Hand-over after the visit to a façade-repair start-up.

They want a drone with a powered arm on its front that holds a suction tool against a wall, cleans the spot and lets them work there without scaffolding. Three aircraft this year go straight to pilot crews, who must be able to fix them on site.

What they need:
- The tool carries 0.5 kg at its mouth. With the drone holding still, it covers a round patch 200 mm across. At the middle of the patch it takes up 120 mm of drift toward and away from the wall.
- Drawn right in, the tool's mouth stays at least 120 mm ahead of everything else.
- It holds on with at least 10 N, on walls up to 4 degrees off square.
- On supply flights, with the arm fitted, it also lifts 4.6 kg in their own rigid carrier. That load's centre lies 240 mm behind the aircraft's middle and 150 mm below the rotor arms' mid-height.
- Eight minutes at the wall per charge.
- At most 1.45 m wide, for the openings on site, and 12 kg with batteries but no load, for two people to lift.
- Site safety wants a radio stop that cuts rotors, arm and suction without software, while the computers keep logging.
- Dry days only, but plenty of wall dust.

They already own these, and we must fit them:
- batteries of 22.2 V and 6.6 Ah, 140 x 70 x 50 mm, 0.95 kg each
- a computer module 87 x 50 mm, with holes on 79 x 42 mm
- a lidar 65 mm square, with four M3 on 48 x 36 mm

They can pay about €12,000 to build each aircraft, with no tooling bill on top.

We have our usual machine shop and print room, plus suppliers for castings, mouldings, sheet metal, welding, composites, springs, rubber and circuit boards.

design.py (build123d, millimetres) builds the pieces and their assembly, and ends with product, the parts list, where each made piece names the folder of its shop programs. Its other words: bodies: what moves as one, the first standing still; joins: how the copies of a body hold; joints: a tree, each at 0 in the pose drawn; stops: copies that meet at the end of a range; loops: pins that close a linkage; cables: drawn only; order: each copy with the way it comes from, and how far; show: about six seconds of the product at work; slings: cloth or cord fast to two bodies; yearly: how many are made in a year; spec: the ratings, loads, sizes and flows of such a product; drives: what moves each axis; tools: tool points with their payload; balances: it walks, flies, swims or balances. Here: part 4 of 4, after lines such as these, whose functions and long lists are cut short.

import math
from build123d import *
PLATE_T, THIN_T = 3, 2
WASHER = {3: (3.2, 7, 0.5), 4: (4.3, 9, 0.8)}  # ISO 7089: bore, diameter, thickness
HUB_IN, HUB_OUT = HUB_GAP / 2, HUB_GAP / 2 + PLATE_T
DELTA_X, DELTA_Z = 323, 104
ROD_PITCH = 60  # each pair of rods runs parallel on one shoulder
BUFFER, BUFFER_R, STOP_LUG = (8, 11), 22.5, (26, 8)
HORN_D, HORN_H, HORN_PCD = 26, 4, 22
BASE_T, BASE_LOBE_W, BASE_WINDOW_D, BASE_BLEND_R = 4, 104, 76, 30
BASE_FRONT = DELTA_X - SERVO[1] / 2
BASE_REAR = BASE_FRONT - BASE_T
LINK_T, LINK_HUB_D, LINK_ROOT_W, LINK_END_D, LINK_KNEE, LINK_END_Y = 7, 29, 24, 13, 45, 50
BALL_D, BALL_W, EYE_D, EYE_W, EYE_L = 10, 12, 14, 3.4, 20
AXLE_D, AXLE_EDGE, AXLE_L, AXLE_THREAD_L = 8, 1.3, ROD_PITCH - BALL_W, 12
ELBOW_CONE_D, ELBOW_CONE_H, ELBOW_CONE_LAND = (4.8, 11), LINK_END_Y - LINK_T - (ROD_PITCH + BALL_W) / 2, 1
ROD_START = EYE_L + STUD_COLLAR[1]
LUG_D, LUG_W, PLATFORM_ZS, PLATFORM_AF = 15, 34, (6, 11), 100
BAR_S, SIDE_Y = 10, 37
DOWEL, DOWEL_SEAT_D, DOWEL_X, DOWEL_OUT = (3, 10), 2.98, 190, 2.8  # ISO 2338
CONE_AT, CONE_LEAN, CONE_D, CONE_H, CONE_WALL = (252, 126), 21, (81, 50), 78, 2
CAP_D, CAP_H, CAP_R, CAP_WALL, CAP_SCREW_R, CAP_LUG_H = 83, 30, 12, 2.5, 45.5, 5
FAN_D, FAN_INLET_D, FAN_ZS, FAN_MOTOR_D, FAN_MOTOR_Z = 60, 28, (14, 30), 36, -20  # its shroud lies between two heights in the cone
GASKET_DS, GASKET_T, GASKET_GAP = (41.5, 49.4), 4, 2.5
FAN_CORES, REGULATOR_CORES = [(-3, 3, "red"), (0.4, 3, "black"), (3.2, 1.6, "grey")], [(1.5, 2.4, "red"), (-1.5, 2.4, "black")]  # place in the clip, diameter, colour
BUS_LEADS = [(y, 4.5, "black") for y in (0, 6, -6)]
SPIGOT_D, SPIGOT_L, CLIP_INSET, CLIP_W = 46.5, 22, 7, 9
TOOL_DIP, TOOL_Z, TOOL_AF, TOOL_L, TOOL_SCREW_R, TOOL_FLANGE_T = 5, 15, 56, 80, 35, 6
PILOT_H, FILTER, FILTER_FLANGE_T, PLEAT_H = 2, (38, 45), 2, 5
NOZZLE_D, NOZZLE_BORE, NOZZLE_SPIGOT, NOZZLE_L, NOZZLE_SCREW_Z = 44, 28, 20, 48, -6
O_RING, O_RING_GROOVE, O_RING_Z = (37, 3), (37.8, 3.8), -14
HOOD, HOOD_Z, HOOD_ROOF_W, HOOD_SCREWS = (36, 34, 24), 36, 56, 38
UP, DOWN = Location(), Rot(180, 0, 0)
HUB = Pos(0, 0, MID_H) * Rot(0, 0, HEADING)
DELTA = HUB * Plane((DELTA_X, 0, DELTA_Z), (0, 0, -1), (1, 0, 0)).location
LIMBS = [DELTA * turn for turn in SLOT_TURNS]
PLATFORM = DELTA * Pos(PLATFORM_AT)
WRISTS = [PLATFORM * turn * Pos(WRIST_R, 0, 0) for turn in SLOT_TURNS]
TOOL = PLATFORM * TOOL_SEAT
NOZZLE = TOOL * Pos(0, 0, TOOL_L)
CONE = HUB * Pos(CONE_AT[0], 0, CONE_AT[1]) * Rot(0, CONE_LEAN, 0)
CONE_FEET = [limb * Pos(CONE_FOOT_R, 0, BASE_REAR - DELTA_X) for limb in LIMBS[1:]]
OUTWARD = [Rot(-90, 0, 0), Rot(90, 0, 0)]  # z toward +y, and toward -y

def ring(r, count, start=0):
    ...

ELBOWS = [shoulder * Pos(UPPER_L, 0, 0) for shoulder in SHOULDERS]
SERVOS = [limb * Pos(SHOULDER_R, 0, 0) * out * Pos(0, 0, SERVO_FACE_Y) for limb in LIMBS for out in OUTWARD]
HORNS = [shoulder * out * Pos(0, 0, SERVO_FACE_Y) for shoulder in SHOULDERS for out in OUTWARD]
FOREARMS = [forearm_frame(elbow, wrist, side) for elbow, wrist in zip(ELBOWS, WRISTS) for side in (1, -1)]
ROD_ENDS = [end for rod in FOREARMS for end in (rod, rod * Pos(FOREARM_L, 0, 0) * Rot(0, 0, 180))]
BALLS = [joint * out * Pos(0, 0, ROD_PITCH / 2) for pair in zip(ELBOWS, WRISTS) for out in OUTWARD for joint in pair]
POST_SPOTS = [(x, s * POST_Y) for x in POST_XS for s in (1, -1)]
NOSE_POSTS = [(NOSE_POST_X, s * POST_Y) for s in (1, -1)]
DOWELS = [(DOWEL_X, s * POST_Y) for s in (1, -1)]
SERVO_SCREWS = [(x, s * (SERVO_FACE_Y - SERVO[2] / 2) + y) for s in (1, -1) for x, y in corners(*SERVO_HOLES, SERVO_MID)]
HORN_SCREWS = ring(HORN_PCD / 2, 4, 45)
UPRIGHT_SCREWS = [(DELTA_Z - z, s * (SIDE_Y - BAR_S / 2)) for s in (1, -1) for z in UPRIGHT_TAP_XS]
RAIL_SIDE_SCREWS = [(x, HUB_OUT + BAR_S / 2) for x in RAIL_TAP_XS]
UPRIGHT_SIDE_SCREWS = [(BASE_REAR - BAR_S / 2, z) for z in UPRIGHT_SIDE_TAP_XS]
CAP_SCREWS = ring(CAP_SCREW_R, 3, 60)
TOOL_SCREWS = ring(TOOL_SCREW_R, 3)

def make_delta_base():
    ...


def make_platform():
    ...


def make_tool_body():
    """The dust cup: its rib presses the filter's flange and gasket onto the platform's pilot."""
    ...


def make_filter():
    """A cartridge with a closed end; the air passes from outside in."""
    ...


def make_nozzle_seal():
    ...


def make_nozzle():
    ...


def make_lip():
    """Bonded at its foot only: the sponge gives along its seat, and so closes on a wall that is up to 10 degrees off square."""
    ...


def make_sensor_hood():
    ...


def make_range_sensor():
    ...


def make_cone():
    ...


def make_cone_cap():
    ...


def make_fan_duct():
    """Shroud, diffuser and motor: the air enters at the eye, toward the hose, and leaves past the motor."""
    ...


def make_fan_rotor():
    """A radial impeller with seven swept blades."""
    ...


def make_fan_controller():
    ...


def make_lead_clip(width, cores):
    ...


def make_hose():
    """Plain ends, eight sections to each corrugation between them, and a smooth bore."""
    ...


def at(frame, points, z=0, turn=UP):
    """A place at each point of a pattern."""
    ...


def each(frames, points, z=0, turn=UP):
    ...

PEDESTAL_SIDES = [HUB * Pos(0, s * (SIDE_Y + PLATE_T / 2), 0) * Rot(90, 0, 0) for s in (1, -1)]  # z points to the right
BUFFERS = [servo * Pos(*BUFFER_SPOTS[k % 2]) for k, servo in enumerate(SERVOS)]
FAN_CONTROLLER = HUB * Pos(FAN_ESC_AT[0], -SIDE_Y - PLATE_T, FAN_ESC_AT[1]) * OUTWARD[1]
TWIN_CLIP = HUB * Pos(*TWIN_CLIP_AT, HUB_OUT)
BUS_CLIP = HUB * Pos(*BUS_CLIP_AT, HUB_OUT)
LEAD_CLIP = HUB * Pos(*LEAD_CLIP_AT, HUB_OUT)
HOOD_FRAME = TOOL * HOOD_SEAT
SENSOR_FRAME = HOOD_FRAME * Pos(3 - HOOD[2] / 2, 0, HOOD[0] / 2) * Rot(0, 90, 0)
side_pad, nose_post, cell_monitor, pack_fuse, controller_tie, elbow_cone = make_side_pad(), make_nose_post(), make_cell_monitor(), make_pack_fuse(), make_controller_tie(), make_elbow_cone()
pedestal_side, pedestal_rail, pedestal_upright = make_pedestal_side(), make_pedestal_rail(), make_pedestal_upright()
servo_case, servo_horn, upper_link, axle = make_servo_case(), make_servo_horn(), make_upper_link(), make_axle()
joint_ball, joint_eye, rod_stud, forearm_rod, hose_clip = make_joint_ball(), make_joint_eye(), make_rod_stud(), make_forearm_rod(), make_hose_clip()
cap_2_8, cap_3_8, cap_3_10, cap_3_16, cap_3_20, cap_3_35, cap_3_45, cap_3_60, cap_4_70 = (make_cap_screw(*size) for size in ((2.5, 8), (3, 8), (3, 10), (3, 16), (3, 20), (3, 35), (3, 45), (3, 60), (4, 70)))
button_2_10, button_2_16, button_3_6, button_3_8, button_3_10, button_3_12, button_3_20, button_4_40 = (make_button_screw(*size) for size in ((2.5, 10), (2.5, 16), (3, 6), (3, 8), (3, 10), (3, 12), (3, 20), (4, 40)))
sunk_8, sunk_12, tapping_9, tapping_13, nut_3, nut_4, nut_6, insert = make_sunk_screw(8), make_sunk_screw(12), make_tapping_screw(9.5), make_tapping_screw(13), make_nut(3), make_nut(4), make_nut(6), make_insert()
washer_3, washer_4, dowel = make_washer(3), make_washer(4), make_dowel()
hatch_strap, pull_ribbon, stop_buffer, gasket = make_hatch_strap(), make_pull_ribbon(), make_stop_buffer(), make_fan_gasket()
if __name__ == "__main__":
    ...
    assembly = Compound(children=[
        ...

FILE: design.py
        *[place * dowel for place in at(HUB, DOWELS, HUB_OUT - DOWEL_OUT)],  # Rail dowel
        *[HUB * Pos(BASE_REAR - BAR_S / 2, s * (SIDE_Y - BAR_S / 2), 0) * Rot(0, -90, 0) * pedestal_upright for s in (1, -1)],  # Pedestal upright
        *[place * button_3_10 for side, s, turn in zip(PEDESTAL_SIDES, (1, -1), (UP, DOWN)) for place in at(side, RAIL_SIDE_SCREWS, s * PLATE_T / 2, turn)],  # Rail side screw
        *[place * button_3_10 for side, s, turn in zip(PEDESTAL_SIDES, (-1, 1), (DOWN, UP)) for place in at(side, UPRIGHT_SIDE_SCREWS, s * PLATE_T / 2, turn)],  # Upright side screw
        *[place * cap_3_20 for place in at(HUB, POST_SPOTS + NOSE_POSTS, HUB_OUT + BAR_S)],  # Pedestal screw
        DELTA * Pos(0, 0, BASE_REAR - DELTA_X) * make_delta_base(),  # Delta base-1
        *[place * sunk_12 for place in at(DELTA, UPRIGHT_SCREWS, BASE_FRONT - DELTA_X)],  # Base screw
        *[servo * servo_case for servo in SERVOS],  # Servo case
        *[place * cap_2_8 for place in each(LIMBS, SERVO_SCREWS, BASE_REAR - DELTA_X, DOWN)],  # Servo screw
        *[horn * servo_horn for horn in HORNS],  # Servo horn
        *[horn * Pos(0, 0, HORN_H) * upper_link for horn in HORNS],  # Upper link
        *[place * button_2_10 for place in each(HORNS, HORN_SCREWS, HORN_H + LINK_T)],  # Horn screw
        *[place * stop_buffer for place in BUFFERS],  # Stop buffer
        *[place * Pos(0, 0, BUFFER[1]) * button_2_16 for place in BUFFERS],  # Buffer screw
        *[joint * OUTWARD[0] * Pos(0, 0, -AXLE_L / 2) * axle for joint in ELBOWS + WRISTS],  # Axle
        *[place * joint_ball for place in BALLS],  # Joint ball
        *[end * joint_eye for end in ROD_ENDS],  # Joint eye
        *[end * Pos(EYE_L, 0, 0) * Rot(0, 90, 0) * rod_stud for end in ROD_ENDS],  # Rod stud
        *[rod * Pos(ROD_START, 0, 0) * Rot(0, 90, 0) * forearm_rod for rod in FOREARMS],  # Forearm rod
        *[ball * Pos(0, 0, BALL_W / 2 + ELBOW_CONE_H) * DOWN * elbow_cone for ball in BALLS[::2]],  # Elbow cone
        *[ball * Pos(0, 0, LINK_END_Y - ROD_PITCH / 2) * washer_3 for ball in BALLS[::2]],  # Elbow washer
        *[ball * Pos(0, 0, LINK_END_Y - ROD_PITCH / 2 + WASHER[3][2]) * cap_3_35 for ball in BALLS[::2]],  # Elbow screw
        *[ball * Pos(0, 0, BALL_W / 2) * button_3_20 for ball in BALLS[1::2]],  # Wrist screw
        PLATFORM * make_platform(),  # Platform-1
        *[place * insert for place in at(TOOL, TOOL_SCREWS)],  # Tool insert
        TOOL * Pos(0, 0, PILOT_H + (GASKET_GAP - GASKET_T) / 2) * gasket,  # Filter gasket-1
        TOOL * Pos(0, 0, PILOT_H + GASKET_GAP) * make_filter(),  # Filter-1
        TOOL * make_tool_body(),  # Tool body-1
        *[place * cap_3_10 for place in at(TOOL, TOOL_SCREWS, TOOL_FLANGE_T)],  # Tool screw
        NOZZLE * make_nozzle(),  # Nozzle-1
        NOZZLE * Pos(0, 0, O_RING_Z) * make_nozzle_seal(),  # Nozzle seal-1
        *[NOZZLE * Pos(0, 0, NOZZLE_SCREW_Z) * out * Pos(0, 0, TOOL_AF / 2) * tapping_13 for out in OUTWARD],  # Nozzle screw
        NOZZLE * Pos(0, 0, NOZZLE_L) * make_lip(),  # Lip-1
        HOOD_FRAME * make_sensor_hood(),  # Sensor hood-1
        *[place * tapping_9 for place in at(HOOD_FRAME, ring(HOOD_SCREWS / 2, 2), 3)],  # Hood screw
        SENSOR_FRAME * make_range_sensor(),  # Range sensor-1
        SENSOR_FRAME * Pos(0, 0, -3) * DOWN * button_3_8,  # Sensor screw-1
        CONE * make_cone(),  # Cone-1
        *[place * insert for place in CONE_FEET],  # Cone insert
        *[place * Pos(0, 0, BASE_T) * cap_3_8 for place in CONE_FEET],  # Cone screw
        CONE * make_cone_cap(),  # Cone cap-1
        *[place * tapping_13 for place in at(CONE, CAP_SCREWS, -CAP_LUG_H, DOWN)],  # Cap screw
        CONE * Pos(0, 0, FAN_ZS[1] + (GASKET_GAP - GASKET_T) / 2) * gasket,  # Fan gasket-1
        CONE * make_fan_duct(),  # Fan duct-1
        CONE * make_fan_rotor(),  # Fan rotor-1
        FAN_CONTROLLER * make_fan_controller(),  # Fan controller-1
        LEAD_CLIP * make_lead_clip(12, FAN_CORES),  # Lead clip-1
        TWIN_CLIP * make_lead_clip(10, REGULATOR_CORES),  # Twin clip-1
        BUS_CLIP * make_lead_clip(20, BUS_LEADS),  # Bus clip-1
        HUB * make_hose(),  # Hose-1
        CONE * Pos(0, 0, CONE_H + CLIP_INSET) * hose_clip,  # Hose clip-1
        PLATFORM * Pos(0, 0, PLATFORM_ZS[0] - CLIP_INSET) * Rot(0, 0, 60) * hose_clip,  # Hose clip-2
    ])
